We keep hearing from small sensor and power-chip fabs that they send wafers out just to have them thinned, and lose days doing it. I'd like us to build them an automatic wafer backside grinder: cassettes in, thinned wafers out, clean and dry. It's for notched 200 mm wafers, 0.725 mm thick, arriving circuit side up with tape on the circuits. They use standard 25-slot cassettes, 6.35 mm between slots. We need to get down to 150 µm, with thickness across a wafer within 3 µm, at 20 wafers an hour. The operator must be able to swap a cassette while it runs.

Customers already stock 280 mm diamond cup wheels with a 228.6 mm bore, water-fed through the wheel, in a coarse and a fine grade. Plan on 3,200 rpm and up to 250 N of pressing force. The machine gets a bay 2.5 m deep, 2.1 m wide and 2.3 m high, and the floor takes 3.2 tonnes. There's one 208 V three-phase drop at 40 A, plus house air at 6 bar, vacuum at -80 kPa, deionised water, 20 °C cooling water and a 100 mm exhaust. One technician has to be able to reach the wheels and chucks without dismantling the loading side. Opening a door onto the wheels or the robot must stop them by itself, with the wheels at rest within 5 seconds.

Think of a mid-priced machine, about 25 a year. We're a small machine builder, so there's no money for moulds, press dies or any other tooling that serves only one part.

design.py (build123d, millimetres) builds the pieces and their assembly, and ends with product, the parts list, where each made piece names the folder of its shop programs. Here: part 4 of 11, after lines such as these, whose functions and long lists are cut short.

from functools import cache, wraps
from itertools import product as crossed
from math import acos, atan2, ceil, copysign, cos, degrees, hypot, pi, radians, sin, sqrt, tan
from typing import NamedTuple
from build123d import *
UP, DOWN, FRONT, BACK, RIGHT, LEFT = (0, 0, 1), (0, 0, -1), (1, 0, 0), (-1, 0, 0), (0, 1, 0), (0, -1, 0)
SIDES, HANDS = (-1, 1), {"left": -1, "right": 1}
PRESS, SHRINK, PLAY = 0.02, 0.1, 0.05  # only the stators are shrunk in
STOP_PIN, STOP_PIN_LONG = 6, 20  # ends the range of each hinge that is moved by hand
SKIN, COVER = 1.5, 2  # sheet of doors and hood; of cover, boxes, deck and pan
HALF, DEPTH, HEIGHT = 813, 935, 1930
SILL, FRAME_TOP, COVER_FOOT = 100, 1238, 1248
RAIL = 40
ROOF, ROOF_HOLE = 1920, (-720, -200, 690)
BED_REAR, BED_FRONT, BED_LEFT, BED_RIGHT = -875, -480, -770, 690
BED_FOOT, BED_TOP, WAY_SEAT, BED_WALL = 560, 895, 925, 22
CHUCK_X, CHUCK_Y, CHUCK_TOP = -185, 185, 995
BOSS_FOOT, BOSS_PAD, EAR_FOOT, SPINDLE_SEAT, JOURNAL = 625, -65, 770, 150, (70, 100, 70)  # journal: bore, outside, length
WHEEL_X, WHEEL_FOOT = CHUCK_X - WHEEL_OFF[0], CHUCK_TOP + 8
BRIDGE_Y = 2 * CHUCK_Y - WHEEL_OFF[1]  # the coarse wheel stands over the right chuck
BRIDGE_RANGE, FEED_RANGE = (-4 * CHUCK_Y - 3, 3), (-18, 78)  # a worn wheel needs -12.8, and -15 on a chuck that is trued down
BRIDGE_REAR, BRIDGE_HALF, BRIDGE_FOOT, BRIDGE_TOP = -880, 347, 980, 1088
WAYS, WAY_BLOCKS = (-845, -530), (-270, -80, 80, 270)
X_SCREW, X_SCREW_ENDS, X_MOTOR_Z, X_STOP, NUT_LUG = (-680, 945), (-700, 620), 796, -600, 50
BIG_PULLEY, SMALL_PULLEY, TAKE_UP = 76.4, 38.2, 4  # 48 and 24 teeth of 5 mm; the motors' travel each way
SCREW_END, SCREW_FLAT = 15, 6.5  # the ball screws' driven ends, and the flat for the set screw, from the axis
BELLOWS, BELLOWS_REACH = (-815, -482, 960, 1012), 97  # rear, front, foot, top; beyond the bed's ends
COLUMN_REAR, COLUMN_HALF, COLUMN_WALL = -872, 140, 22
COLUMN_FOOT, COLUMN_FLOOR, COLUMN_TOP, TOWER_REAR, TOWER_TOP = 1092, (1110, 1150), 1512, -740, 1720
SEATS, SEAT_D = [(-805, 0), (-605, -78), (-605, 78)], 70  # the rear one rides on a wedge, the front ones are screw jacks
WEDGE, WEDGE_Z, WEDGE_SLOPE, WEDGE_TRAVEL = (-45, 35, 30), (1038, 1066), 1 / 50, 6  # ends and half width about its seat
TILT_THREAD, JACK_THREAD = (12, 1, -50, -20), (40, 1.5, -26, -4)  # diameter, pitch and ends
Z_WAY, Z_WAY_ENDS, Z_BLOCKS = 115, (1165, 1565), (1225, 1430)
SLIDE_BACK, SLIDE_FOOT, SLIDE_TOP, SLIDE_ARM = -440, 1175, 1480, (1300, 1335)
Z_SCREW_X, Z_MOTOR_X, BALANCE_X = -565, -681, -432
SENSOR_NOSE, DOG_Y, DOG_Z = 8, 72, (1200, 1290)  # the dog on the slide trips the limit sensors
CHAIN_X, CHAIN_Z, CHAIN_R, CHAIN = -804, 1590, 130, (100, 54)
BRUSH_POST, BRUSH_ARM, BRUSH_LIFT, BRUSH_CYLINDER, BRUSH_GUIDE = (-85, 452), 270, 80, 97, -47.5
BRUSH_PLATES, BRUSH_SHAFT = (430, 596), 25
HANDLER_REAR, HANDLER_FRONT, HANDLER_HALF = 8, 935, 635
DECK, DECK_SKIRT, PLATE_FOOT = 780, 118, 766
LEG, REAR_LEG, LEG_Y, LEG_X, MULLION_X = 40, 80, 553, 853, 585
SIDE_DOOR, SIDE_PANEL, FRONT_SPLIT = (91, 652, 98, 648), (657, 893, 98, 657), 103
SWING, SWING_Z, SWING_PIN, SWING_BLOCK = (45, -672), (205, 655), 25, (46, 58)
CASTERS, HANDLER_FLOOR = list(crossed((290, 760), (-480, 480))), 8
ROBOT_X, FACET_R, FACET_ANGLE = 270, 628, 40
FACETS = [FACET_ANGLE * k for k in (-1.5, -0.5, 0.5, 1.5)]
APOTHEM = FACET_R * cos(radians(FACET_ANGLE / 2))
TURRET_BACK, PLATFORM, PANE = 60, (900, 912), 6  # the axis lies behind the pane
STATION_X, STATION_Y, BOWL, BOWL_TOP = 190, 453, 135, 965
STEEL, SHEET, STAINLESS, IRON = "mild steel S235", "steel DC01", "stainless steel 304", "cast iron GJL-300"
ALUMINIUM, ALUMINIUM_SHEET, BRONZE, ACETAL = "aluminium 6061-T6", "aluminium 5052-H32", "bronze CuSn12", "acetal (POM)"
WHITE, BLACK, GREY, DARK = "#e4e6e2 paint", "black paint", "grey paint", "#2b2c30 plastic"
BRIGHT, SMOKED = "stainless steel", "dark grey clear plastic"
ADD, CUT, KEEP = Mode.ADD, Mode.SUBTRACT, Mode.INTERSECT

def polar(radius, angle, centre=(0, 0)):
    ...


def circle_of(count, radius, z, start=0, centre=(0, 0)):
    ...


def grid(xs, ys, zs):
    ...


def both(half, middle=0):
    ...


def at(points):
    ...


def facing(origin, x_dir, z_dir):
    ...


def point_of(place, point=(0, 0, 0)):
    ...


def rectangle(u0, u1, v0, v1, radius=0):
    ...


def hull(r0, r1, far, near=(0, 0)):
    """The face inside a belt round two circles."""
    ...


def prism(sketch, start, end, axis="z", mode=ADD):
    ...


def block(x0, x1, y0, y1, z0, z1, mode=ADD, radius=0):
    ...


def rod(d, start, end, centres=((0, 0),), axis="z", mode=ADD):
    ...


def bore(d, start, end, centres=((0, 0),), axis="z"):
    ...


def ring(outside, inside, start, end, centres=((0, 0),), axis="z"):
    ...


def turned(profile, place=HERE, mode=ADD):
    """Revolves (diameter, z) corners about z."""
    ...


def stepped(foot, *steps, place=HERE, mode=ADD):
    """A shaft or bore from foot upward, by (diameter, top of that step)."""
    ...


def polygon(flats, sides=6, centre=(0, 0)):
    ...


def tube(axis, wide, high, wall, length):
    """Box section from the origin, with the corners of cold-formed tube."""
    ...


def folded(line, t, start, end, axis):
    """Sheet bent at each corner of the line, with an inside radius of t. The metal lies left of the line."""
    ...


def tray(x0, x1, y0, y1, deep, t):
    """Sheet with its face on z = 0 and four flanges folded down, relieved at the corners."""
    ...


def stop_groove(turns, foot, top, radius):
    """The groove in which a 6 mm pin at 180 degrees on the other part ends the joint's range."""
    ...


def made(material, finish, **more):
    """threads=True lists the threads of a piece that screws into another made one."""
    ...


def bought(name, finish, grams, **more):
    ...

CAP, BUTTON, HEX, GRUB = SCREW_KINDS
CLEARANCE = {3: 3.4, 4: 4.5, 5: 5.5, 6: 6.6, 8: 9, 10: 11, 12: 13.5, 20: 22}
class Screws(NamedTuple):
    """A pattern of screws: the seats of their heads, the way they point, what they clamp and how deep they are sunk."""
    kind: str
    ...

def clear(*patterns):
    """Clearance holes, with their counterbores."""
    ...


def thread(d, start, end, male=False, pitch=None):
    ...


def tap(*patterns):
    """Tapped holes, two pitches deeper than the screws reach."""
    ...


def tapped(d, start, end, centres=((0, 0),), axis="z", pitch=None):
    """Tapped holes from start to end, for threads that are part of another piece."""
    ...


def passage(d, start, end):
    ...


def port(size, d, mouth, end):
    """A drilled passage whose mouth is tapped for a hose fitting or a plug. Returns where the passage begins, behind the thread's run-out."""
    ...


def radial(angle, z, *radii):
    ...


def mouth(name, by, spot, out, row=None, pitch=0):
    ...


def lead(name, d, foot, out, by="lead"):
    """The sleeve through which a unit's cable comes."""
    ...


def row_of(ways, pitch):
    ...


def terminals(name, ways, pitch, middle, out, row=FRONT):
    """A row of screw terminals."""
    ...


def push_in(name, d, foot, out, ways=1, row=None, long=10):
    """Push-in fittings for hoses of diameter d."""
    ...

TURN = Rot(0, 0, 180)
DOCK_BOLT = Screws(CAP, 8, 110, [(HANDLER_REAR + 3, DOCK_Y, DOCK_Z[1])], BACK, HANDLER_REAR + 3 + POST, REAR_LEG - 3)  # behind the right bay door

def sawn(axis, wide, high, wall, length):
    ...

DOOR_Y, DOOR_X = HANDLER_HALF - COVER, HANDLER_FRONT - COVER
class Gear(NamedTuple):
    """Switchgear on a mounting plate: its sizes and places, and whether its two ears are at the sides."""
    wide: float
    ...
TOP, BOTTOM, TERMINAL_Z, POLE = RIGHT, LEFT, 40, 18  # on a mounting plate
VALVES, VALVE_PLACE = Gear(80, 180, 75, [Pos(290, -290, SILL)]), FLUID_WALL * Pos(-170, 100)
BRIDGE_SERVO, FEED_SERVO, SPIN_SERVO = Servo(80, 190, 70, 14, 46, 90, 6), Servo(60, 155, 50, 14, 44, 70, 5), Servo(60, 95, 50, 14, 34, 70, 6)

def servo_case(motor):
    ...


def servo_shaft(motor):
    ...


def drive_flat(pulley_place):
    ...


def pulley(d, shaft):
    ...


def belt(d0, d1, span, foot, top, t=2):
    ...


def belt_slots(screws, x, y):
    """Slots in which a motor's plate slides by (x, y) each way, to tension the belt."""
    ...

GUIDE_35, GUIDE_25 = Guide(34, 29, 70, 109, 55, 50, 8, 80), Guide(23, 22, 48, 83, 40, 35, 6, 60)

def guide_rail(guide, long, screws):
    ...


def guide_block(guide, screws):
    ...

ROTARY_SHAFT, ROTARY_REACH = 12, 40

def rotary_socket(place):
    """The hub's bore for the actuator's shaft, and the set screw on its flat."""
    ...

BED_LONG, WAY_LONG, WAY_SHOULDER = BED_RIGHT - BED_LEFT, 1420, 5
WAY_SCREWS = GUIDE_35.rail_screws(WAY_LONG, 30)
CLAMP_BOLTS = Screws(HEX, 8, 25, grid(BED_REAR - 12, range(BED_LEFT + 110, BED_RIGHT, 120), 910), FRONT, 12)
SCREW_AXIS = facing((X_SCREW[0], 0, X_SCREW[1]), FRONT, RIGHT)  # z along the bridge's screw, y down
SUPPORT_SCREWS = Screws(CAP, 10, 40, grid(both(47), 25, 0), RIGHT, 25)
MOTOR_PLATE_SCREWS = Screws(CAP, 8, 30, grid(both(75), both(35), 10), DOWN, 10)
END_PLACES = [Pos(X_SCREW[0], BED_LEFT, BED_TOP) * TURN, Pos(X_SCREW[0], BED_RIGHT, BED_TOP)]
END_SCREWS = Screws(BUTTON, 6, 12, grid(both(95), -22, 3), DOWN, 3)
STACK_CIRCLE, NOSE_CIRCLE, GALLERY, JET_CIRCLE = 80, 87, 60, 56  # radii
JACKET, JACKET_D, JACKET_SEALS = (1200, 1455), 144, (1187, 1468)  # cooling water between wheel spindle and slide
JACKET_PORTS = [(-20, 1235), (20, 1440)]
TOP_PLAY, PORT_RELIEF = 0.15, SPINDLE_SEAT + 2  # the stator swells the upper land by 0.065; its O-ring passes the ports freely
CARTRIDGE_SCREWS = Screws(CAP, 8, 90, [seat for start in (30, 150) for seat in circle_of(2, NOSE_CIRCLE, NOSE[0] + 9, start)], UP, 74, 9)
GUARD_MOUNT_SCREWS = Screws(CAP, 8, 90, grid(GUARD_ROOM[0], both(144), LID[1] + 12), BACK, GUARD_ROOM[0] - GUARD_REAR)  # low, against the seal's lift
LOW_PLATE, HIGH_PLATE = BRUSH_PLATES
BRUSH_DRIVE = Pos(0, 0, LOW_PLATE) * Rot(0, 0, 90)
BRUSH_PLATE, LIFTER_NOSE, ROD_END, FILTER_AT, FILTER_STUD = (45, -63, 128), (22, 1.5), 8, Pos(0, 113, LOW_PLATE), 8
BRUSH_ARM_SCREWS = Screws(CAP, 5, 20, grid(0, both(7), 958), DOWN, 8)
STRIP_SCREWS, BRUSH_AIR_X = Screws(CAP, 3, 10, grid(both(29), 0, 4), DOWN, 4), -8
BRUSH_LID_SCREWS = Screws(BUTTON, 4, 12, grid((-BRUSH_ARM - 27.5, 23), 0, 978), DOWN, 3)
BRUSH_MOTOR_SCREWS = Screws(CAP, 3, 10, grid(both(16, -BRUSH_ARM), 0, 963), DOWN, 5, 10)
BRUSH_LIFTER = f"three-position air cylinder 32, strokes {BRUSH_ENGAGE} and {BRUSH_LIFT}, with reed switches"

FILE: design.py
@bought(BRUSH_LIFTER, BRIGHT, 720)
def make_brush_cylinder():
    """The short stage on top is the working stop: it pushes the rod down by its own stroke, while the lifting air holds the rod up against it."""
    foot, (nose, pitch) = HIGH_PLATE + 16, LIFTER_NOSE
    with BuildPart() as barrel:
        stepped(HIGH_PLATE + 1, (nose, foot), (44, foot + 22), (38, foot + 98), (46, foot + 106), (38, foot + 124), (44, foot + 154))
        thread(nose, (0, 0, foot), (0, 0, HIGH_PLATE + 1), male=True, pitch=pitch)
        stepped(HIGH_PLATE, (12 + PLAY, foot + 22), (32, foot + 34 + BRUSH_LIFT), mode=CUT)
        block(*both(13), 17, 42, foot + 6, foot + 20)  # ports to lift, lower and engage
        rod(7, foot + 18, foot + 134, grid(0, both(21), 0))  # the rails of the reed switches
        push_in("air", 4, (0, 42, foot + 13), RIGHT, 3, FRONT, 6)
        lead("sensors", 4, (0, 36, foot + 20), UP)
    return barrel.part


@bought(BRUSH_LIFTER, "chrome", 200)
def make_brush_piston():
    with BuildPart() as piston:
        top = LOW_PLATE + 12
        stepped(LOW_PLATE + 1, (ROD_END, top + 16), (15, top + 46), (12, HIGH_PLATE + 38), (32 - PLAY, HIGH_PLATE + 50))
        prism(polygon(15), top, top + 7)  # the lock nut under the rod's coupling
        thread(ROD_END, (0, 0, top), (0, 0, LOW_PLATE + 1), male=True)
    return piston.part


@made(STAINLESS, BRIGHT)
def make_brush_shaft():
    with BuildPart() as shaft:
        rod(BRUSH_SHAFT - PLAY, LOW_PLATE + 13, 950)
        rotary_socket(BRUSH_DRIVE)
        socket = LOW_PLATE + ROTARY_REACH
        turned([(0, socket), (ROTARY_SHAFT, socket), (4, socket + 2.4), (4, 950), (0, 950)], mode=CUT)  # air for the brush motor
        tap(BRUSH_ARM_SCREWS)
    return shaft.part


@made(ALUMINIUM, BLACK)
def make_brush_arm():
    with BuildPart() as arm:
        block(-BRUSH_ARM - 32, 28, *both(33), 950, 975, radius=20)
        block(-BRUSH_ARM - 23, 18, *both(21.5), 958, 975, CUT, radius=10)
        bore(12, 950, 958, [(-BRUSH_ARM, 0)])
        prism(hull(3, 3, (BRUSH_AIR_X, 0)), 950, 952, mode=CUT)
        tapped(5, 958, 952, [(BRUSH_AIR_X, 0)])
        mouth("air", "fitting", (BRUSH_AIR_X, 0, 959.8), BACK)  # a banjo
        clear(BRUSH_ARM_SCREWS)
        tap(BRUSH_LID_SCREWS, BRUSH_MOTOR_SCREWS)
    return arm.part


@made(ALUMINIUM_SHEET, BLACK)
def make_brush_arm_lid():
    with BuildPart() as lid:
        block(-BRUSH_ARM - 32, 28, *both(33), 975, 978, radius=20)
        clear(BRUSH_LID_SCREWS)
    return lid.part


@bought("flat air motor with nylon disc brush 60, 300 rpm", "aluminium", 90)
def make_brush_motor():
    with BuildPart() as motor:
        rod(42, 958, 973)
        bore(8 + PLAY, 958, 970)
        push_in("air", 3, (18, 10, 966), FRONT)
        clear(BRUSH_MOTOR_SCREWS.seen_from(Pos(-BRUSH_ARM, 0)))
    return motor.part


@bought("flat air motor with nylon disc brush 60, 300 rpm", BRIGHT, 12)
def make_brush_motor_shaft():
    with BuildPart() as shaft:
        rod(8, 936, 969.9)
        thread(8, (0, 0, 948), (0, 0, 936), male=True)
    return shaft.part


@bought("nylon disc brush 60, M8", "white plastic", 40)
def make_chuck_brush():
    with BuildPart() as brush:
        rod(60, 934, 948)
        rod(9, 922, 934, circle_of(10, 23, 0))
        bore(8, 934, 948)
        thread(8, (0, 0, 948), (0, 0, 934))
    return brush.part


# ---------------------------------------------------------------- bridge

BRIDGE = Pos(0, BRIDGE_Y)
COLUMN_PLACES = at(grid(0, both(CHUCK_Y), 0))
BLOCK_PLACES = at(grid(WAYS, WAY_BLOCKS, WAY_SEAT))
BLOCK_SCREWS = GUIDE_35.block_screws(40, 30, BRIDGE_TOP - BRIDGE_FOOT - 30)
NUT_SCREWS = Screws(CAP, 8, 30, circle_of(4, 32.5, 37, 45), DOWN, 12)
GIB_PLACES = at(grid(BRIDGE_REAR, (-305, -68, 68, 305), BRIDGE_FOOT + 9))
GIB_SCREWS = Screws(CAP, 5, 20, grid(-5, (-28, 0, 28), 0), FRONT, 5, 5)
PUSH_PLACE, PUSH_BLOCK, TILT_NECK, SEAT_BORE_FOOT = Pos(BRIDGE_REAR, 0, sum(WEDGE_Z) / 2), 15, 14, WEDGE_Z[1] - 3
PUSH_SCREWS = Screws(CAP, 8, 30, grid(-7, both(23), 0), FRONT, 7, 8)
SHIM_SCREWS = Screws(BUTTON, 5, 10, grid(BRIDGE_REAR + 24, both(66), BRIDGE_TOP + COVER), DOWN, COVER)
BELLOWS_SCREWS = Screws(BUTTON, 5, 10, grid(both(110, X_SCREW[0]), 3, BELLOWS[3] + 8), LEFT, 3)
BELT_PLACE = facing((X_SCREW[0], BED_RIGHT + 17, X_SCREW[1]), DOWN, RIGHT)
OIL_PORTS = grid((WAYS[0] + 17, WAYS[1] - 15), both(95), BRIDGE_TOP)  # under each column, over the rails' blocks


@bought("linear guide 35, rail 1420 with four blocks", "steel", 9100)
def make_bridge_rail():
    return guide_rail(GUIDE_35, WAY_LONG, WAY_SCREWS)


@bought("linear guide 35, rail 1420 with four blocks", "steel", 1500)
def make_bridge_block():
    return guide_block(GUIDE_35, BLOCK_SCREWS)


@made(STEEL, WHITE)
def make_rail_clamp():
    """Only its heel bears on the bed, so that the bolts draw its nose against the rail."""
    rail, foot, heel, relief = WAYS[0] - GUIDE_35.wide / 2, 892, 5, 1
    with BuildPart() as strip:
        prism([(BED_REAR - 12, foot), (BED_REAR, foot), (BED_REAR, WAY_SEAT + 1), (rail, WAY_SEAT + 1), (rail, WAY_SEAT + 6),
               (BED_REAR - 12, WAY_SEAT + 6)], BED_LEFT, BED_RIGHT, "y")
        block(BED_REAR - relief, BED_REAR, BED_LEFT, BED_RIGHT, foot + heel, WAY_SEAT + 1, CUT)
        clear(CLAMP_BOLTS)
    return strip.part


def wedge_way(seat):
    rear, front, half = WEDGE
    return rectangle(seat[0] + rear - WEDGE_TRAVEL - 10, seat[0] + front + WEDGE_TRAVEL + 10, *both(half + 0.2, seat[1]), 10)


@made(IRON, WHITE, threads=True)
def make_bridge():
    with BuildPart() as bridge:
        block(BRIDGE_REAR, BED_FRONT, *both(BRIDGE_HALF), BRIDGE_FOOT, BRIDGE_TOP)
        block(BRIDGE_REAR - 20, BRIDGE_REAR + 80, *both(22), BRIDGE_FOOT, BRIDGE_TOP, CUT, radius=10)
        for side in SIDES:  # cored from below
            block(-730, -635, side * 50, side * 320, BRIDGE_FOOT, BRIDGE_TOP - 30, CUT, radius=20)
        block(X_SCREW[0] - 50, X_STOP + 18, *both(NUT_LUG / 2), BED_TOP + SENSOR_NOSE + 1.5, BRIDGE_FOOT)  # lug for the nut
        bore(50.5, *both(NUT_LUG / 2), [X_SCREW], "y")
        clear(BLOCK_SCREWS.moved(*BLOCK_PLACES))
        for column in COLUMN_PLACES:  # the wedge's way, the bore that guides its seat, and the jacks' threads
            rear, *jacks = (point_of(column, seat) for seat in SEATS)
            prism(wedge_way(rear), WEDGE_Z[0], BRIDGE_TOP, mode=CUT)
            bore(SEAT_D + 2 * PLAY, SEAT_BORE_FOOT, BRIDGE_TOP, [rear])
            bore(23, BRIDGE_REAR, rear[0] + WEDGE[0], [(rear[1], PUSH_PLACE.position.Z)], "x")
            bore(CLEARANCE[COLUMN_BOLTS.d], WEDGE_Z[0], BRIDGE_TOP, jacks)
            tapped(JACK_THREAD[0], BRIDGE_TOP, BRIDGE_TOP + JACK_THREAD[2] - 4, jacks, pitch=JACK_THREAD[1])
        for k, (x, y, z) in enumerate(point_of(column, spot) for column in COLUMN_PLACES for spot in OIL_PORTS):
            port("M5", 4, (x, y, z), (x, y, BRIDGE_FOOT))
            mouth(f"oil {k + 1}", "fitting", (x, y, z), UP)
        tap(NUT_SCREWS.moved(SCREW_AXIS), GIB_SCREWS.moved(*GIB_PLACES), PUSH_SCREWS.moved(PUSH_PLACE).moved(*COLUMN_PLACES),
            SHIM_SCREWS.moved(*COLUMN_PLACES), COLUMN_BOLTS.moved(*COLUMN_PLACES), GUARD_MOUNT_SCREWS.moved(SPINDLE).moved(*COLUMN_PLACES),
            *(bellows_screws(side * BRIDGE_HALF, side) for side in SIDES))
    return bridge.part


@made(STEEL, WHITE)
def make_gib_plate():
    with BuildPart() as gib:
        prism(rectangle(*both(42), -18, 12, 3), -10, 0, "x")
        clear(GIB_SCREWS)
    return gib.part


@made(STEEL, "blackened steel")
def make_push_block():
    with BuildPart() as body:
        prism([(-36, -13), (-24, -19), (24, -19), (36, -13), (36, 13), (24, 19), (-24, 19), (-36, 13)], -PUSH_BLOCK, 0, "x")
        prism(hull(*2 * [TILT_NECK / 2 + 0.25], (0, -30)), -PUSH_BLOCK, 0, "x", CUT)  # drops over the tilt screw's neck
        clear(PUSH_SCREWS)
    return body.part


@made("steel C45", "steel", threads=True)
def make_tilt_screw():
    """Its collars lie on both sides of the push block. A turn moves the wedge 1, lifts the seat 0.02 and tilts the spindle 100 microradians."""
    d, pitch, tip, root = TILT_THREAD
    with BuildPart() as screw:
        stepped(tip, (d, root), (d - 2, -5), (22, 0), (TILT_NECK, PUSH_BLOCK + PLAY), (30, PUSH_BLOCK + 3))
        prism(polygon(17), PUSH_BLOCK + 3, PUSH_BLOCK + 13)
        thread(d, (0, 0, root), (0, 0, tip), male=True, pitch=pitch)
    return screw.part


def wedge_section(rear, front):
    foot, top = WEDGE_Z
    return [(rear, foot), (front, foot), (front, top - front * WEDGE_SLOPE), (rear, top - rear * WEDGE_SLOPE)]


@made(BRONZE, "bronze", threads=True)
def make_tilt_wedge():
    rear, front, half = WEDGE
    with BuildPart() as wedge:
        prism(wedge_section(rear, front), -half, half, "y")
        bore(CLEARANCE[COLUMN_BOLTS.d] + 2 * WEDGE_TRAVEL, WEDGE_Z[0], BRIDGE_TOP)
        tapped(TILT_THREAD[0], rear, -COLUMN_BOLTS.d / 2 - 5, [(0, PUSH_PLACE.position.Z)], "x", TILT_THREAD[1])
    return wedge.part


@made("steel C45", "blackened steel")
def make_tilt_seat():
    with BuildPart() as seat:
        ring(SEAT_D, CLEARANCE[COLUMN_BOLTS.d], WEDGE_Z[0], COLUMN_FLOOR[0])
        prism(wedge_section(-SEAT_D, SEAT_D), -SEAT_D, SEAT_D, "y", CUT)
    return seat.part


@made(SHEET, WHITE)
def make_seat_cover():
    with BuildPart() as cover:
        block(BRIDGE_REAR + 3, BRIDGE_REAR + 38, *both(80), BRIDGE_TOP, BRIDGE_TOP + COVER, radius=2)
        clear(SHIM_SCREWS)
    return cover.part


@bought("ball screw 32 x 10, 1495 long, with flanged nut", "steel", 8700)
def make_bridge_screw():
    left, right = X_SCREW_ENDS
    with BuildPart() as screw:
        stepped(left - 58, (20, left), (32, right), (20, BED_RIGHT), (SCREW_END, BED_RIGHT + 47))
        drive_flat(SCREW_AXIS.inverse() * BELT_PLACE * TURN)
    return screw.part


@bought("ball screw 32 x 10, 1495 long, with flanged nut", "steel", 900)
def make_bridge_nut():
    with BuildPart() as nut:
        stepped(-35, (50, 25), (80, 37))
        bore(32 + PLAY, -35, 37)
        block(*both(40), -40, -31, 25, 37, CUT)
        clear(NUT_SCREWS)
    return nut.part


@bought("screw support unit 20, paired angular bearings and lock nut", "blackened steel", 2300)
def make_screw_support():
    foot = X_SCREW[1] - BED_TOP
    with BuildPart() as housing:
        block(*both(60), 25, foot, *both(28))
        block(*both(35), -30, foot, *both(28))
        stepped(-28, (32 + PLAY, -14), (40 + PLAY, 14), (32 + PLAY, 28), mode=CUT)
        clear(SUPPORT_SCREWS)
    return housing.part


@bought("screw support unit 20, paired angular bearings and lock nut", "steel", 250)
def make_screw_support_ring():
    with BuildPart() as inner:
        stepped(-30, (32, -13.97), (40, 13.97), (32, 30))
        bore(20 - PRESS, -30, 30)
    return inner.part


@bought("servo motor 80, 208 V 750 W, 2.4 N m, with brake and encoder", BLACK, 3600)
def make_bridge_motor():
    return servo_case(BRIDGE_SERVO)


@bought("servo motor 80, 208 V 750 W, 2.4 N m, with brake and encoder", "steel", 92)
def make_bridge_motor_shaft():
    return servo_shaft(BRIDGE_SERVO)


@made(STEEL, BLACK)
def make_bridge_motor_plate():
    with BuildPart() as plate:
        block(*both(90), *both(62), 0, 10, radius=6)
        bore(BRIDGE_SERVO.pilot, 0, 10)
        clear(BRIDGE_SERVO.screws(20, 10))
        belt_slots(MOTOR_PLATE_SCREWS, 0, TAKE_UP)
    return plate.part


@bought(f"timing pulley 5M, 48 teeth, bore {SCREW_END}", "aluminium", 220)
def make_screw_pulley():
    return pulley(BIG_PULLEY, SCREW_END)


@bought("timing belt 480-5M-15", "black rubber", 30, material="rubber")
def make_bridge_belt():
    return belt(BIG_PULLEY, SMALL_PULLEY, X_SCREW[1] - X_MOTOR_Z, 0.5, 15.5)


def bellows_screws(y, side):
    """Through a bellows' end frame, which lies on that side of the face at y."""
    return BELLOWS_SCREWS._replace(seats=[(x, y + side * grip, z) for x, grip, z in BELLOWS_SCREWS.seats], way=(0, -side, 0))


BELLOWS_SPANS = [(BED_LEFT - BELLOWS_REACH, BRIDGE_Y - BRIDGE_HALF), (BRIDGE_Y + BRIDGE_HALF, BED_RIGHT + BELLOWS_REACH)]


def way_cover(long):
    """Pleated fabric with skirts, between two end frames; along y from 0."""
    rear, front, foot, top = BELLOWS
    pleats, deep, cloth = 22, 13, 3
    creases = [(3 + (long - 6) * k / (2 * pleats), deep * (k % 2)) for k in range(2 * pleats + 1)]

    def pleated(less):
        with BuildPart() as skin:
            prism([*((rear + less + inset, y) for y, inset in creases), *((front - less - inset, y) for y, inset in creases[::-1])], foot, top)
            prism([(long - 3, foot), (3, foot), *((y, top - less - inset) for y, inset in creases)], rear, front, "x", KEEP)
        return skin.part

    outside, inside = pleated(0), pleated(cloth)
    with BuildPart() as cover:
        add(outside)
        add(inside, mode=CUT)
        for y in (0, long - 3):
            block(rear, front, y, y + 3, BRIDGE_FOOT, top + 16)
        clear(bellows_screws(0, 1), bellows_screws(long, -1))
    return cover.part


@bought("pleated way cover 333 x 52, 70 to 900 long, left", "black rubber", 600, material="fabric")
def make_left_way_cover():
    return way_cover(BELLOWS_SPANS[0][1] - BELLOWS_SPANS[0][0])


@bought("pleated way cover 333 x 52, 70 to 900 long, right", "black rubber", 600, material="fabric")
def make_right_way_cover():
    return way_cover(BELLOWS_SPANS[1][1] - BELLOWS_SPANS[1][0])


@made(STAINLESS, BRIGHT)
def make_way_cover_bracket():
    with BuildPart() as bracket:
        folded([(-40, 0), (BELLOWS_REACH + 3, 0), (BELLOWS_REACH + 3, BELLOWS[3] + 16 - BED_TOP)], 3, *both(118), "x")
        block(*both(68), -50, 65, 0, 3, CUT, radius=8)
        clear(END_SCREWS)
        tap(bellows_screws(BELLOWS_SPANS[1][1], -1).seen_from(END_PLACES[1]))
    return bracket.part


# ---------------------------------------------------------------- columns and slides

SPINDLE = Pos(WHEEL_X, 0)
SLIDE_BORE = [(SPINDLE_SEAT + 3, SLIDE_FOOT), (SPINDLE_SEAT, SLIDE_FOOT + 5), (SPINDLE_SEAT, JACKET[0]), (PORT_RELIEF, JACKET[0] + 4),
              (PORT_RELIEF, JACKET[1] - 4), (SPINDLE_SEAT, JACKET[1]), (SPINDLE_SEAT, SLIDE_TOP)]  # a cone leads into each seat
Z_WAY_LONG = Z_WAY_ENDS[1] - Z_WAY_ENDS[0]
Z_WAY_PLACES = [facing((BED_FRONT, y, sum(Z_WAY_ENDS) / 2), RIGHT, FRONT) for y in both(Z_WAY)]
Z_BLOCK_PLACES = [facing(point, RIGHT, FRONT) for point in grid(BED_FRONT, both(Z_WAY), Z_BLOCKS)]
Z_WAY_SCREWS, Z_BLOCK_SCREWS = GUIDE_25.rail_screws(Z_WAY_LONG, 30), GUIDE_25.block_screws(30, 20, 5)
COLUMN_BOLTS = Screws(HEX, 20, 160, [(x, y, COLUMN_FLOOR[1] + 19) for x, y in SEATS], DOWN, COLUMN_FLOOR[1] + 19 - WEDGE_Z[0])
HEAD_TOP, FEED_BEARING = TOWER_TOP + 20, 50
HEAD_SCREWS = Screws(CAP, 8, 40, grid((-725, -500), both(COLUMN_HALF - COLUMN_WALL / 2), HEAD_TOP), DOWN, 20)
FEED_AXIS, FEED_MOTOR = Pos(Z_SCREW_X, 0), Pos(Z_MOTOR_X, 0, HEAD_TOP)
FEED_BELT_Z = HEAD_TOP + 17
CELL_TOP, SCREW_PASS = SLIDE_ARM[1] + 25, 30
CELL_SCREWS = Screws(CAP, 6, 30, circle_of(3, 38, CELL_TOP - 7), DOWN, 18, 7)
FEED_NUT_SCREWS = Screws(CAP, 5, 20, circle_of(3, 25.5, CELL_TOP + 10), DOWN, 10)
FEED_SUPPORT_SCREWS = Screws(CAP, 6, 20, circle_of(4, 35, HEAD_TOP + 7, 45), DOWN, 7, 7)  # in the flange's corners
FEED_PLATE_SCREWS = Screws(CAP, 6, 20, grid(0, both(55), 10), DOWN, 10)
BALANCE_SCREWS = Screws(CAP, 8, 30, [(BALANCE_X + s * 26, s * 26, HEAD_TOP) for s in SIDES], DOWN, 20)
FEED_STOP_TOP = SLIDE_FOOT + FEED_RANGE[0] - 10
FEED_STOPS = at(grid(BED_FRONT, both(122), FEED_STOP_TOP))
FEED_STOP_SCREWS = Screws(CAP, 6, 30, grid(18, 0, (-24, -39)), BACK, 18, 34)
WINDOW_TOP = SLIDE_ARM[1] + FEED_RANGE[1] + 10
FEED_SENSORS = grid(BED_FRONT, DOG_Y, (DOG_Z[0] + FEED_RANGE[0] + 2, DOG_Z[1] + FEED_RANGE[1] - 2))
ARM_BUMPER = (BED_FRONT - 15, 0, SLIDE_ARM[1])
DIAL_PLACE = facing((COLUMN_REAR + 22, 73, sum(COLUMN_FLOOR) / 2), LEFT, BACK)
DIAL_SCREWS = Screws(HEX, 8, 25, grid((8, 34), 0, 6), DOWN, 6)
JACK_PLUGS = Screws(BUTTON, 8, 12, grid(SEATS[0][0], both(52), COLUMN_FLOOR[1]), DOWN, 0)  # shut the holes for the screws that lift it off its wedge
INNER_WALL = COLUMN_HALF - COLUMN_WALL
REGULATOR_PLACES = [facing((-815, s * INNER_WALL, 1465), FRONT, (0, -s, 0)) for s in SIDES]  # in the coarse and the fine column

OILER_PLACES = [facing((-745, s * INNER_WALL, 1185), (s, 0, 0), (0, -s, 0)) for s in SIDES]
TERMINAL_PLACES = [facing((-790, -s * INNER_WALL, 1380), FRONT, (0, s, 0)) for s in SIDES]
WALL_SCREWS = Screws(BUTTON, 5, 10, grid(both(38), 0, 3), DOWN, 3)
REGULATOR_SCREWS = WALL_SCREWS._replace(seats=grid(-5, both(38), 3))
BALANCE_PORT, PRESSURE_SWITCH = (50, 1590), (80, 1650)  # y and z
CHAIN_PLATE_SCREWS = Screws(BUTTON, 8, 12, grid(TOWER_REAR - 4, both(COLUMN_HALF - COLUMN_WALL / 2), (1560, 1680)), FRONT, 4)


def column_mounts(side):
    """Tie mounts on the wall toward the other column, for the spindle's cable and hoses"""
    return [facing((x, side * COLUMN_HALF, 1690), FRONT, (0, side, 0)) for x in (-600, -520)]


@made(IRON, WHITE)
def make_column():
    side = [(COLUMN_REAR, COLUMN_FOOT), (BED_FRONT, COLUMN_FOOT), (BED_FRONT, TOWER_TOP), (TOWER_REAR, TOWER_TOP),
            (TOWER_REAR, COLUMN_TOP, 10), (COLUMN_REAR, COLUMN_TOP, 6)]
    with BuildPart() as column:
        prism(side, *both(COLUMN_HALF), "y")
        block(COLUMN_REAR - 30, BED_FRONT - 30, *both(INNER_WALL), COLUMN_FLOOR[1], TOWER_TOP, CUT, radius=20)
        block(COLUMN_REAR - 30, BED_FRONT - 30, *both(INNER_WALL), COLUMN_FOOT, COLUMN_FLOOR[0], CUT, radius=20)
        block(COLUMN_REAR, COLUMN_REAR + 22, *both(INNER_WALL), *COLUMN_FLOOR, CUT)
        prism(rectangle(*both(54), SLIDE_ARM[0] - 25, WINDOW_TOP, 6), BED_FRONT - 30, BED_FRONT, "x", CUT)
        tapped(8, BED_FRONT, BED_FRONT - 30, [spot[1:] for spot in FEED_SENSORS], "x", 1)
        clear(COLUMN_BOLTS)
        block(*both(40, SEATS[1][0]), *both(COLUMN_HALF), COLUMN_FOOT, COLUMN_FLOOR[0], CUT)  # for the tommy bar
        bore(8, *COLUMN_FLOOR, OIL_PORTS)
        tapped(JACK_PLUGS.d, *COLUMN_FLOOR[::-1], JACK_PLUGS.seats)
        for s in SIDES:  # the floor's rear edge hangs down beside the seat
            block(COLUMN_REAR + 22, COLUMN_REAR + 44, s * 56, s * INNER_WALL, COLUMN_FOOT + 6, COLUMN_FLOOR[0])
        bore(12, BED_FRONT - 30, BED_FRONT, [BALANCE_PORT], "x")
        tap(Z_WAY_SCREWS.moved(*Z_WAY_PLACES), HEAD_SCREWS, FEED_STOP_SCREWS.moved(*FEED_STOPS), DIAL_SCREWS.moved(DIAL_PLACE),
            *(REGULATOR_SCREWS._replace(length=COLUMN_WALL + 3).moved(place) for place in REGULATOR_PLACES),
            WALL_SCREWS._replace(length=COLUMN_WALL + 3).moved(OILER_PLACES[0], TERMINAL_PLACES[1]),
            WALL_SCREWS._replace(length=COLUMN_WALL + 3).moved(OILER_PLACES[1], TERMINAL_PLACES[0]), CHAIN_PLATE_SCREWS)
    return column.part


@made("steel C45", "blackened steel", threads=True)
def make_column_seat():
    """A hollow jack, turned by a tommy bar to level the spindle from side to side. The column's sprung bolt locks it."""
    d, pitch, tip, root = JACK_THREAD
    top = COLUMN_FLOOR[0] - BRIDGE_TOP
    with BuildPart() as seat:
        stepped(tip, (d, root), (d - 3, 2), (SEAT_D, top))
        bore(CLEARANCE[COLUMN_BOLTS.d], tip, top)
        for angle in range(0, 360, 45):
            passage(8, *radial(angle, top / 2 + 1, SEAT_D / 2, d / 2))
        thread(d, (0, 0, root), (0, 0, tip), male=True, pitch=pitch)
    return seat.part


@bought("disc spring pack 50 x 20.4, five springs with thrust washer", "blackened steel", 260)
def make_disc_spring_pack():
    with BuildPart() as pack:
        turned([(20.4, 0), *((50 - 5 * (k % 2), 3.5 * k) for k in range(5)), (60, 14), (60, 19), (20.4, 19)])
    return pack.part


@bought("linear guide 25, rail 400 with two blocks", "steel", 1800)
def make_feed_rail():
    return guide_rail(GUIDE_25, Z_WAY_LONG, Z_WAY_SCREWS)


@bought("linear guide 25, rail 400 with two blocks", "steel", 540)
def make_feed_block():
    return guide_block(GUIDE_25, Z_BLOCK_SCREWS)


@made(IRON, WHITE)
def make_slide():
    with BuildPart() as slide:
        block(SLIDE_BACK, SLIDE_BACK + 25, *both(COLUMN_HALF + 2), SLIDE_FOOT, SLIDE_TOP)
        block(SLIDE_BACK, WHEEL_X, *both(60), SLIDE_FOOT, SLIDE_TOP)
        stepped(SLIDE_FOOT, (206, SLIDE_FOOT + 26), (180, SLIDE_TOP), place=SPINDLE)
        block(Z_SCREW_X - 48, SLIDE_BACK, *both(48), *SLIDE_ARM)  # arm to the nut
        block(SLIDE_BACK - 12, SLIDE_BACK, *both(20), SLIDE_ARM[1], SLIDE_TOP)
        block(BED_FRONT + SENSOR_NOSE + 1.5, SLIDE_BACK, *both(9, DOG_Y), *DOG_Z)
        turned([(0, SLIDE_FOOT), *SLIDE_BORE, (0, SLIDE_TOP)], SPINDLE, CUT)
        for angle, z in JACKET_PORTS:
            port("G1/8", 6, *(point_of(SPINDLE, spot) for spot in radial(angle, z, 90, SPINDLE_SEAT / 2 - 1)))
        bore(SCREW_PASS, *SLIDE_ARM, [(Z_SCREW_X, 0)])
        tapped(16, SLIDE_TOP, SLIDE_TOP - 30, [(BALANCE_X, 0)])
        tapped(6, SLIDE_ARM[1], SLIDE_ARM[1] - 12, [ARM_BUMPER])
        tapped(5, SLIDE_FOOT, SLIDE_FOOT + 26, [polar(96, angle, (WHEEL_X, 0)) for angle in range(-90, 91, 45)])  # to jack the spindle out
        clear(Z_BLOCK_SCREWS.moved(*Z_BLOCK_PLACES))
        either_way = CARTRIDGE_SCREWS._replace(seats=circle_of(6, NOSE_CIRCLE, CARTRIDGE_SCREWS.seats[0][2], 30))  # suits both spindles
        tap(either_way.moved(SPINDLE), CELL_SCREWS.moved(FEED_AXIS))
    return slide.part


@bought("ring load cell 90, 2 kN", BRIGHT, 900)
def make_load_cell():
    with BuildPart() as cell:
        ring(90, 30, SLIDE_ARM[1], CELL_TOP)
        clear(CELL_SCREWS)
        tap(FEED_NUT_SCREWS)
        lead("lead", 4, (-45, 0, CELL_TOP - 13), BACK)
    return cell.part


@bought("ball screw 25 x 5, 490 long, with flanged nut", "steel", 1700)
def make_feed_screw():
    with BuildPart() as screw:
        stepped(1296, (25, TOWER_TOP - 12), (SCREW_END, FEED_BELT_Z + 29))
        drive_flat(Pos(0, 0, FEED_BELT_Z))
    return screw.part


@bought("ball screw 25 x 5, 490 long, with flanged nut", "steel", 400)
def make_feed_nut():
    with BuildPart() as nut:
        stepped(CELL_TOP, (62, CELL_TOP + 10), (40, CELL_TOP + 50))
        bore(25 + PLAY, CELL_TOP, CELL_TOP + 50)
        clear(FEED_NUT_SCREWS)
        push_in("oil", 4, (-20, 0, CELL_TOP + 25), BACK)
    return nut.part


@bought("flanged screw support unit 15, paired angular bearings and lock nut", "blackened steel", 700)
def make_feed_support():
    with BuildPart() as housing:
        block(*both(35), *both(35), HEAD_TOP, HEAD_TOP + 14, radius=6)
        rod(FEED_BEARING - PLAY, TOWER_TOP - 10, HEAD_TOP)
        stepped(TOWER_TOP - 10, (24 + PLAY, TOWER_TOP), (30 + PLAY, HEAD_TOP), (24 + PLAY, HEAD_TOP + 14), mode=CUT)
        clear(FEED_SUPPORT_SCREWS)
    return housing.part


@bought("flanged screw support unit 15, paired angular bearings and lock nut", "steel", 120)
def make_feed_support_ring():
    with BuildPart() as inner:
        stepped(TOWER_TOP - 12, (24, TOWER_TOP + 0.03), (30, HEAD_TOP - 0.03), (24, HEAD_TOP + 16))
        bore(15 - PRESS, TOWER_TOP - 12, HEAD_TOP + 16)
    return inner.part


@made(STEEL, WHITE)
def make_column_head():
    with BuildPart() as plate:
        block(TOWER_REAR, BED_FRONT, *both(COLUMN_HALF), TOWER_TOP, HEAD_TOP, radius=5)
        block(BED_FRONT - 20, BALANCE_X + 40, *both(45), TOWER_TOP, HEAD_TOP, radius=10)
        bore(FEED_BEARING, TOWER_TOP, HEAD_TOP, [(Z_SCREW_X, 0)])
        block(*both(36, Z_MOTOR_X), *both(34), TOWER_TOP, HEAD_TOP, CUT, radius=8)
        clear(HEAD_SCREWS, BALANCE_SCREWS)
        tap(FEED_SUPPORT_SCREWS.moved(FEED_AXIS), FEED_PLATE_SCREWS.moved(FEED_MOTOR))
    return plate.part


@made(STEEL, BLACK)
def make_feed_motor_plate():
    with BuildPart() as plate:
        block(*both(40), *both(66), 0, 10, radius=5)
        bore(FEED_SERVO.pilot, 0, 10)
        clear(FEED_SERVO.screws(20, 10))
        belt_slots(FEED_PLATE_SCREWS, TAKE_UP, 0)
    return plate.part


@bought("servo motor 60, 208 V 400 W, 1.27 N m, with brake and encoder", BLACK, 1810)
def make_feed_motor():
    return servo_case(FEED_SERVO)


@bought("servo motor 60, 208 V 400 W, 1.27 N m, with brake and encoder", "steel", 90)
def make_feed_motor_shaft():
    return servo_shaft(FEED_SERVO)


@bought("flanged timing pulley 5M, 24 teeth, bore 14", "aluminium", 65)
def make_motor_pulley():
    return pulley(SMALL_PULLEY, FEED_SERVO.shaft)


@bought("timing belt 415-5M-15", "black rubber", 26, material="rubber")
def make_feed_belt():
    return belt(SMALL_PULLEY, BIG_PULLEY, Z_SCREW_X - Z_MOTOR_X, 0.5, 15.5)


@bought("low-friction air cylinder 63 x 100", "aluminium", 1500)
def make_balance_cylinder():
    with BuildPart() as barrel:
        block(*both(37), *both(37), 1562, TOWER_TOP, radius=8)
        stepped(1562, (20 + PLAY, 1582), (63, 1698), mode=CUT)
        tap(BALANCE_SCREWS.seen_from(Pos(BALANCE_X, 0)))
        y, z = BALANCE_PORT
        rod(14, 36, y + 7, [(0, z)], "y")
        push_in("air", 6, (-5, y, z), BACK)
        bore(4, 33, y + 2, [(0, z)], "y")
        passage(3, (0, 35, z), (0, 30, 1580))
        bore(3.5, -7, 0, [BALANCE_PORT], "x")
    return barrel.part


@bought("low-friction air cylinder 63 x 100", "chrome", 450)
def make_balance_piston():
    with BuildPart() as piston:
        stepped(SLIDE_TOP - 24, (16, SLIDE_TOP), (20, 1602), (63 - PLAY, 1618))
        thread(16, (0, 0, SLIDE_TOP), (0, 0, SLIDE_TOP - 24), male=True)
    return piston.part


@made(STEEL, "zinc steel")
def make_feed_stop():
    with BuildPart() as stop:
        block(0, 52, *both(12), -48, 0)
        clear(FEED_STOP_SCREWS)
        tapped(6, 0, -12, [(44, 0)])
    return stop.part


def dial_face(d, level, ticks, hand):
    """Engraved ticks and a hand, on a face that looks along z."""
    with PolarLocations(0, ticks):
        block(d / 2 - 5, d / 2 - 1, *both(0.25), level - 0.3, level, CUT)
    with Locations(Rot(0, 0, hand)):
        prism([(-6, -1), (d / 2 - 6, -0.3), (d / 2 - 6, 0.3), (-6, 1)], level, level + 0.6)
    rod(4, level, level + 1)


@bought("dial indicator 57 on an angle bracket, with anvil", "#dedcd4 paint", 260)
def make_dial_indicator():
    centre, reach = (-14, 42), sum(COLUMN_FLOOR) / 2 - BRIDGE_TOP
    stem = (centre[0], 17)
    with BuildPart() as gauge:
        prism([(-2, -12, 4), (44, -12, 4), (44, 12, 4), (6, 14), (0, 56, 6), (-26, 56, 6), (-26, 22), (-2, 12)], 0, 6)
        with Locations(centre):
            turned([(0, 6), (54, 6), (54, 24), (58, 24), (58, 32, 2), (52, 32), (52, 30), (0, 30)])
            dial_face(52, 30, 50, 60)
            ring(13, 11.5, 30, 30.4, [(-8, -9)])  # the turn counter
            for angle in (80, 175):  # limit markers
                with Locations(Rot(0, 0, angle)):
                    block(23, 30, *both(1.2), 29, 33)
            stepped(18, (6, 28), (10, 32), place=Pos(*polar(29.5, 40)))  # the bezel's clamp
        for d, low, high in ((8, -4, 20), (4, -reach, 0), (6, 66, 76), (9, 76, 94), (7, -reach, 14 - reach)):  # stem, plunger, cap and anvil
            rod(d, low, high, [stem], "y")
        for low in (-reach, 12 - reach):
            prism(polygon(10, centre=stem), low, low + 4, "y")
        clear(DIAL_SCREWS)
    return gauge.part


def wall_plate(high):
    block(*both(46), *both(high / 2), 0, 3, radius=3)
    clear(WALL_SCREWS)


@bought("precision air regulator with gauge and angle bracket, 0 to 7 bar", "#4a4c50 paint", 900)
def make_balance_regulator():
    rear, front, axis = -53, -50, (0, 45)
    with BuildPart() as regulator:
        folded([(rear, 78), (rear, 0), (46, 0)], front - rear, *both(25), "y")
        block(-20, 10, *both(46), 0, front - rear, radius=6)
        clear(REGULATOR_SCREWS)
        for start, end in ((-22, -15), (-14, 27)):  # the bonnet's flange and the body
            prism(rectangle(*both(27), *both(27, axis[1]), 6), start, end, "x")
        for d, start, end in ((42, front, -14), (18, -60, front), (52, -72, -59)):  # bonnet, neck and knob
            rod(d, start, end, [axis], "x")
        prism(polygon(26, centre=axis), rear - 4, rear, "x")
        bore(5, -72, -59, circle_of(16, 27, 0, centre=axis), "x")
        bore(40, -72, -71, [axis], "x")
        rod(7, -25, -22, circle_of(4, 29, 0, 45, axis), "x")
        rod(14, *both(44), [(12, axis[1])], "y")
        for side in SIDES:
            prism(polygon(17, centre=(12, axis[1])), side * 27, side * 30, "y")
        prism(polygon(12, 4, centre=(10, 0)), 70, 78)
        with Locations(facing((20, 0, 97), RIGHT, BACK)):
            turned([(0, 0), (38, 0), (42, 4), (42, 22), (38, 22), (38, 20), (0, 20)])
            dial_face(38, 20, 16, 140)
        push_in("in", 8, (12, 36, 50), UP)
        push_in("out", 6, (17, -36, 45), FRONT)
        push_in("switch", 4, (27, 10, 60), FRONT)
    return regulator.part


@bought("digital pressure switch 30 x 30 with stud M5, 24 V", "#d5d0bc plastic", 45)
def make_pressure_switch():
    with BuildPart() as switch:
        block(*both(15), *both(15), 0, 25, radius=2)
        block(*both(11), 0, 11, 24, 25, CUT)
        rod(4, 25, 26, grid((-8, 0, 8), -8, 0))
        rod(5, -4, 0)
        thread(5, (0, 0, 0), (0, 0, -4), male=True)
        lead("lead", 4, (-7, -15, 12), BOTTOM)
        push_in("air", 4, (7, -15, 12), BOTTOM)
    return switch.part


@bought("oil metering manifold, five outlets", "brass", 240)
def make_oil_manifold():
    with BuildPart() as manifold:
        wall_plate(18)
        prism(rectangle(-9, 14, 3, 20, 4), *both(31), "x")
        for k, (x, _) in enumerate(row_of(5, 12), 1):
            rod(7, 9, 28, [(x, 12)], "y")
            for foot, top in ((14, 21), (24, 31)):  # the metering unit and its tube nut
                prism(polygon(9, centre=(x, 12)), foot, top, "y")
            push_in(f"outlet {k}", 4, (x, 26, 12), TOP)
        push_in("in", 4, (31, 9, 14), FRONT)
    return manifold.part


@bought("terminal strip, 16 ways", "#c9bd8f plastic", 160)
def make_column_terminals():
    with BuildPart() as strip:
        wall_plate(20)
        prism([(-22, 3), (22, 3), (22, 24), (10, 24), (10, 40), (-10, 40), (-10, 24), (-22, 24)], *both(50), "y")
        for y, _ in row_of(17, 6):  # the joints between the terminals
            block(*both(10), *both(0.3, y), 25, 40, CUT)
        bore(3.6, 36, 40, [(x, y) for y, _ in row_of(16, 6) for x in both(5.5)])
        for side in SIDES:  # end stops
            prism([(-16, 3), (16, 3), (16, 20), (6, 34), (-6, 34), (-16, 20)], side * 50, side * 58, "y")
        terminals("cable", 16, 6, (-22, 0, 15), BACK, TOP)
        terminals("sensors", 16, 6, (22, 0, 15), FRONT, TOP)
    return strip.part


class Chain(NamedTuple):
    """An energy chain: its bracket's leg across the column, the way it leaves, the centre of its bend and its fixed end."""
    leg: float
    side: int
    bend: float
    fixed: float

    @property
    def start(self):
        return BRIDGE_Y + self.side * CHUCK_Y + self.leg

    def screws(self, y, z):
        return Screws(BUTTON, 6, 12, grid(both(38, CHAIN_X), y - 4 * self.side, z), (0, self.side, 0), 4)

    @property
    def end(self):
        """The place of its moving end on the column."""
        return Pos(CHAIN_X, self.leg, CHAIN_Z) * Rot(0, 0, 90 - 90 * self.side)


class Lane(NamedTuple):
    """A bundle's place in the riser (y), in the duct under the cover's rear rail (z) and across the chains, and the hole that holds it there."""
    riser: float
    top: float
    chain: float
    hole: float


HOSE_LANE, POWER_LANE, CONTROL_LANE = LANES = Lane(-20, 1808, -18, 23), Lane(4, 1833, 24, 11), Lane(24, 1855, 6, 16)
CHAINS = [Chain(30, -1, -225, -120), Chain(0, 1, 606, 200)]
CHAIN_TOP = CHAIN_Z + 2 * CHAIN_R
CHAIN_END_SCREWS, CHAIN_END_GAP = Screws(BUTTON, 6, 12, [*grid(both(28), -4, 36), (0, -4, -36)], RIGHT, 4), 9
GROMMET = (31.5, 14, 6)  # half width and height of the window at each end of a chain, and its corners


def grommet_window(y, z):
    wide, high, corner = GROMMET
    prism(rectangle(*both(wide, CHAIN_X), *both(high, z), corner), *both(5, y), "y", CUT)


@bought("split grommet for three bundles, 4 mm plate", "black rubber", 12, material="rubber EPDM")
def make_chain_grommet():
    wide, high, corner = GROMMET
    with BuildPart() as grommet:  # one for the three holes
        prism(rectangle(*both(wide), *both(high), corner), *both(2), "y")
        for side in SIDES:
            prism(rectangle(*both(wide - 1.6), *both(high + 3), corner), side * 2, side * 4, "y")
        for lane in LANES:
            bore(lane.hole, *both(4), [(lane.chain, 0)], "y")
    return grommet.part


def chain_bracket(chain):
    s, leg = chain.side, chain.leg
    line = [(TOWER_REAR, -s * COLUMN_HALF), (TOWER_REAR, leg), (COLUMN_REAR, leg)]
    with BuildPart() as bracket:
        folded(line[::s], 4, 1545, 1695, "z")
        clear(CHAIN_PLATE_SCREWS, CHAIN_END_SCREWS.moved(chain.end))
        tapped(5, TOWER_REAR - 4, TOWER_REAR, [(-s * PRESSURE_SWITCH[0], PRESSURE_SWITCH[1])], "x")
        grommet_window(leg, CHAIN_Z)
    return bracket.part


@made(STEEL, WHITE)
def make_left_chain_bracket():
    return chain_bracket(CHAINS[0])


@made(STEEL, WHITE)
def make_right_chain_bracket():
    return chain_bracket(CHAINS[1])


@made(STEEL, WHITE)
def make_chain_hanger():
    with BuildPart() as hanger:
        block(RAIL - DEPTH, CHAIN_X + 55, *both(2), CHAIN_TOP - 30, ROOF)
        grommet_window(0, CHAIN_TOP)
        clear(CHAINS[1].screws(2, CHAIN_TOP))
    return hanger.part


def energy_chain(chain):
    wide, high = CHAIN
    middle, s, link = CHAIN_Z + CHAIN_R, chain.side, 45

    def loop(thick):
        outer, inner = CHAIN_R + thick / 2, CHAIN_R - thick / 2
        out = [[(chain.start + s * CHAIN_END_GAP, middle - r), (chain.bend + s * r, middle - r, r), (chain.bend + s * r, middle + r, r), (chain.fixed, middle + r)]
               for r in (outer, inner)]
        return out[0] + out[1][::-1]

    joints = [Pos(0, chain.bend, middle) * Rot(s * turn, 0, 0) * Pos(0, 0, -CHAIN_R) for turn in range(0, 181, 20)]
    for end, place in ((chain.start, Pos(0, 0, CHAIN_Z)), (chain.fixed, Pos(0, 0, CHAIN_TOP))):
        joints += [Pos(0, chain.bend - s * run) * place for run in range(link, int(abs(end - chain.bend)) - 20, link)]
    nose = [(-1, -high / 2 - 2), (-1 - 9 * s, 0, 60), (-1, high / 2 + 2), (1, high / 2 + 2), (1 - 9 * s, 0, 60), (1, -high / 2 - 2)]
    with BuildPart() as links:
        prism(loop(high), *both(wide / 2, CHAIN_X), "x")
        with Locations(*joints):
            for z in both(high / 2):
                prism([(-3, z), (0, z - 6), (3, z), (0, z + 6)], *both(wide / 2, CHAIN_X), "x", CUT)
            for x in both(wide / 2, CHAIN_X):  # each side plate laps the next with its round nose
                prism(nose, *both(2, x), "x", CUT)
        prism(loop(high - 16), *both(wide / 2 - 20, CHAIN_X), "x", CUT)
        tap(chain.screws(chain.fixed, CHAIN_TOP))
    return links.part


ENERGY_CHAIN = "closed energy chain 100 x 54, radius 130, links of 45, with a steel end bracket"


@bought(ENERGY_CHAIN, "zinc steel", 260, material=STEEL)
def make_chain_end():
    half, high = CHAIN[0] / 2, CHAIN[1] / 2
    with BuildPart() as end:
        prism(rectangle(*both(half + 2), *both(43), 5), 0, 4, "y")
        prism(rectangle(*both(GROMMET[0] + 2), *both(GROMMET[1] + 5), 4), 0, 4, "y", CUT)
        for side in SIDES:
            prism([(4, -high - 3), (26, -high - 3), (36, -12), (36, 12), (26, high + 3), (4, high + 3)], side * half, side * (half + 2), "x")
            bore(9, side * half, side * (half + 2), [(24, 0)], "x")
        tapped(CHAIN_END_SCREWS.d, 0, 4, [seat[::2] for seat in CHAIN_END_SCREWS.seats], "y")
    return end.part


@bought(ENERGY_CHAIN, "black plastic", 1500, material="PA6")
def make_left_energy_chain():
    return energy_chain(CHAINS[0])


@bought(ENERGY_CHAIN, "black plastic", 1600, material="PA6")
def make_right_energy_chain():
    return energy_chain(CHAINS[1])


# ---------------------------------------------------------------- handler frame and deck

SIDE_SPAN = (HANDLER_REAR + REAR_LEG, LEG_X)
FRAME_Y, RAIL_Z = LEG_Y + LEG, (SILL, PLATE_FOOT - LEG)
ROBOT = Pos(ROBOT_X, 0)
FACET_PLACES = [ROBOT * Rot(0, 0, angle) for angle in FACETS]
TURRETS = [place * Pos(APOTHEM - TURRET_BACK, 0) for place in FACET_PLACES]
TURRET_DRIVE = Pos(0, 0, PLATE_FOOT) * Rot(0, 0, 90)
RINSE, ALIGNER = Pos(STATION_X, -STATION_Y), Pos(STATION_X, STATION_Y)
PLATE_SCREWS = Screws(CAP, 6, 20, grid((150, 800), both(LEG_Y + LEG / 2), PLATE_FOOT + 5), DOWN, 5, 7)
FACET_SCREWS = Screws(BUTTON, 5, 10, grid(APOTHEM - 14, 130, DECK + SKIN), DOWN, SKIN + COVER)
COMPUTER, ROBOT_CONTROL = Gear(430, 400, 180, [Pos(560, 260, SILL)]), Gear(300, 260, 150, [Pos(620, -240, SILL)])
ROBOT_MAST, VALVE_MAST, DECK_LEADS = (450, -15), (426, -290), [(275, STATION_Y), (30, 58 - STATION_Y)]
HANDLER_AXES = ["lift", "turn", "reach", "spin", "aligner"]


@made(STEEL, WHITE)
def make_handler_rear_leg():
    with BuildPart() as leg:
        tube("z", REAR_LEG, REAR_LEG, 3, PLATE_FOOT - SILL)
        clear(DOCK_BOLT.seen_from(Pos(HANDLER_REAR, LEG_Y, SILL)))
    return leg.part


@made(STEEL, WHITE)
def make_handler_front_leg():
    return sawn("z", LEG, LEG, 3, PLATE_FOOT - SILL)


@made(STEEL, WHITE)
def make_handler_side_rail():
    """Drilled to serve at the foot or at the head."""
    with BuildPart() as rail:
        tube("x", LEG, LEG, 3, SIDE_SPAN[1] - SIDE_SPAN[0])
        tap(PLATE_SCREWS.seen_from(Pos(SIDE_SPAN[0], LEG_Y, RAIL_Z[1])))
    return rail.part


@made(STEEL, WHITE)
def make_handler_cross_rail():
    return sawn("y", LEG, LEG, 3, 2 * LEG_Y)


@made(STEEL, WHITE)
def make_handler_mullion():
    return sawn("z", LEG, LEG, 3, RAIL_Z[1] - SILL - LEG)


@made(STEEL, WHITE)
def make_handler_floor():
    with BuildPart() as floor:
        block(SIDE_SPAN[0] - LEG / 2, LEG_X + LEG / 2, *both(LEG_Y + LEG / 2), SILL - HANDLER_FLOOR, SILL, radius=10)
        tapped(12, SILL - HANDLER_FLOOR, SILL, CASTERS)
        tapped(8, SILL, SILL - HANDLER_FLOOR, [ROBOT_MAST, VALVE_MAST])
        tap(*(unit.screws.moved(*unit.places) for unit in (COMPUTER, ROBOT_CONTROL, VALVES)))
    return floor.part


@bought("levelling caster 92 high, stem M12, 250 kg", "#d8d2c0 paint", 800)
def make_caster_frame():
    with BuildPart() as frame:
        stepped(15, (66, SILL - HANDLER_FLOOR), (12, SILL))
        block(0, 48, *both(20), 15, 50)
        block(5, 60, *both(13), 0, 53, CUT)
        rod(36, 0, 15, [(-14, 0)])
        bore(8, *both(20), [(33, 25)], "y")
        thread(12, (0, 0, SILL - HANDLER_FLOOR), (0, 0, SILL), male=True)
    return frame.part


@bought("levelling caster 92 high, stem M12, 250 kg", "black plastic", 80)
def make_caster_wheel():
    with BuildPart() as wheel:
        rod(50, *both(12.5), [(33, 25)], "y")
        rod(8 - PLAY, *both(20), [(33, 25)], "y")
    return wheel.part


SWING_SCREW = Screws(GRUB, 5, 6, [(0, (PLAY - SWING_PIN) / 2 - 6, SWING_BLOCK[1] / 2)], RIGHT, -5)
SWING_STOP = 18.5


def swing_block(reach):
    half, high = SWING_BLOCK[0] / 2, SWING_BLOCK[1]
    prism([(-reach, -half), (half, -half, 18), (half, half, 18), (-reach, half)], 0, high)
    bore(SWING_PIN, 0, high)


@made(STEEL, WHITE)
def make_cabinet_hinge_block():
    with BuildPart() as knuckle:
        swing_block(SWING[0])
        bore(STOP_PIN - PRESS, 0, SWING_BLOCK[1], [(-SWING_STOP, 0)])
        tap(SWING_SCREW)
    return knuckle.part


@made(STEEL, WHITE)
def make_handler_hinge_block():
    with BuildPart() as knuckle:
        swing_block(-SWING[1] - DOOR_Y)
        stop_groove((-180, -85), SWING_BLOCK[1] - 9, SWING_BLOCK[1], SWING_STOP)
    return knuckle.part


@made("steel C45", "steel")
def make_swing_pin():
    high, d = SWING_BLOCK[1], SWING_PIN - PLAY
    with BuildPart() as pin:
        turned([(0, -high - 2), (d - 4, -high - 2), (d, -high), (d, high), (30, high), (30, high + 2), (0, high + 2)])
    return pin.part


@made(STEEL, WHITE)
def make_dock_pin():
    """The dock bolt passes through it, and draws its collar against the cabinet's post."""
    with BuildPart() as pin:
        turned([(0, 0), (32, 0), (32, HANDLER_REAR), (18, HANDLER_REAR), (18, 16), (14, 28), (0, 28)])
        bore(CLEARANCE[DOCK_BOLT.d], 0, 28)
    return pin.part


@made(SHEET, WHITE)
def make_corner_panel():
    rear, front, foot, top = SIDE_PANEL
    with BuildPart() as panel:
        tray(*both((front - rear) / 2), *both((top - foot) / 2), DOOR_Y - FRAME_Y, SKIN)
    return panel.part
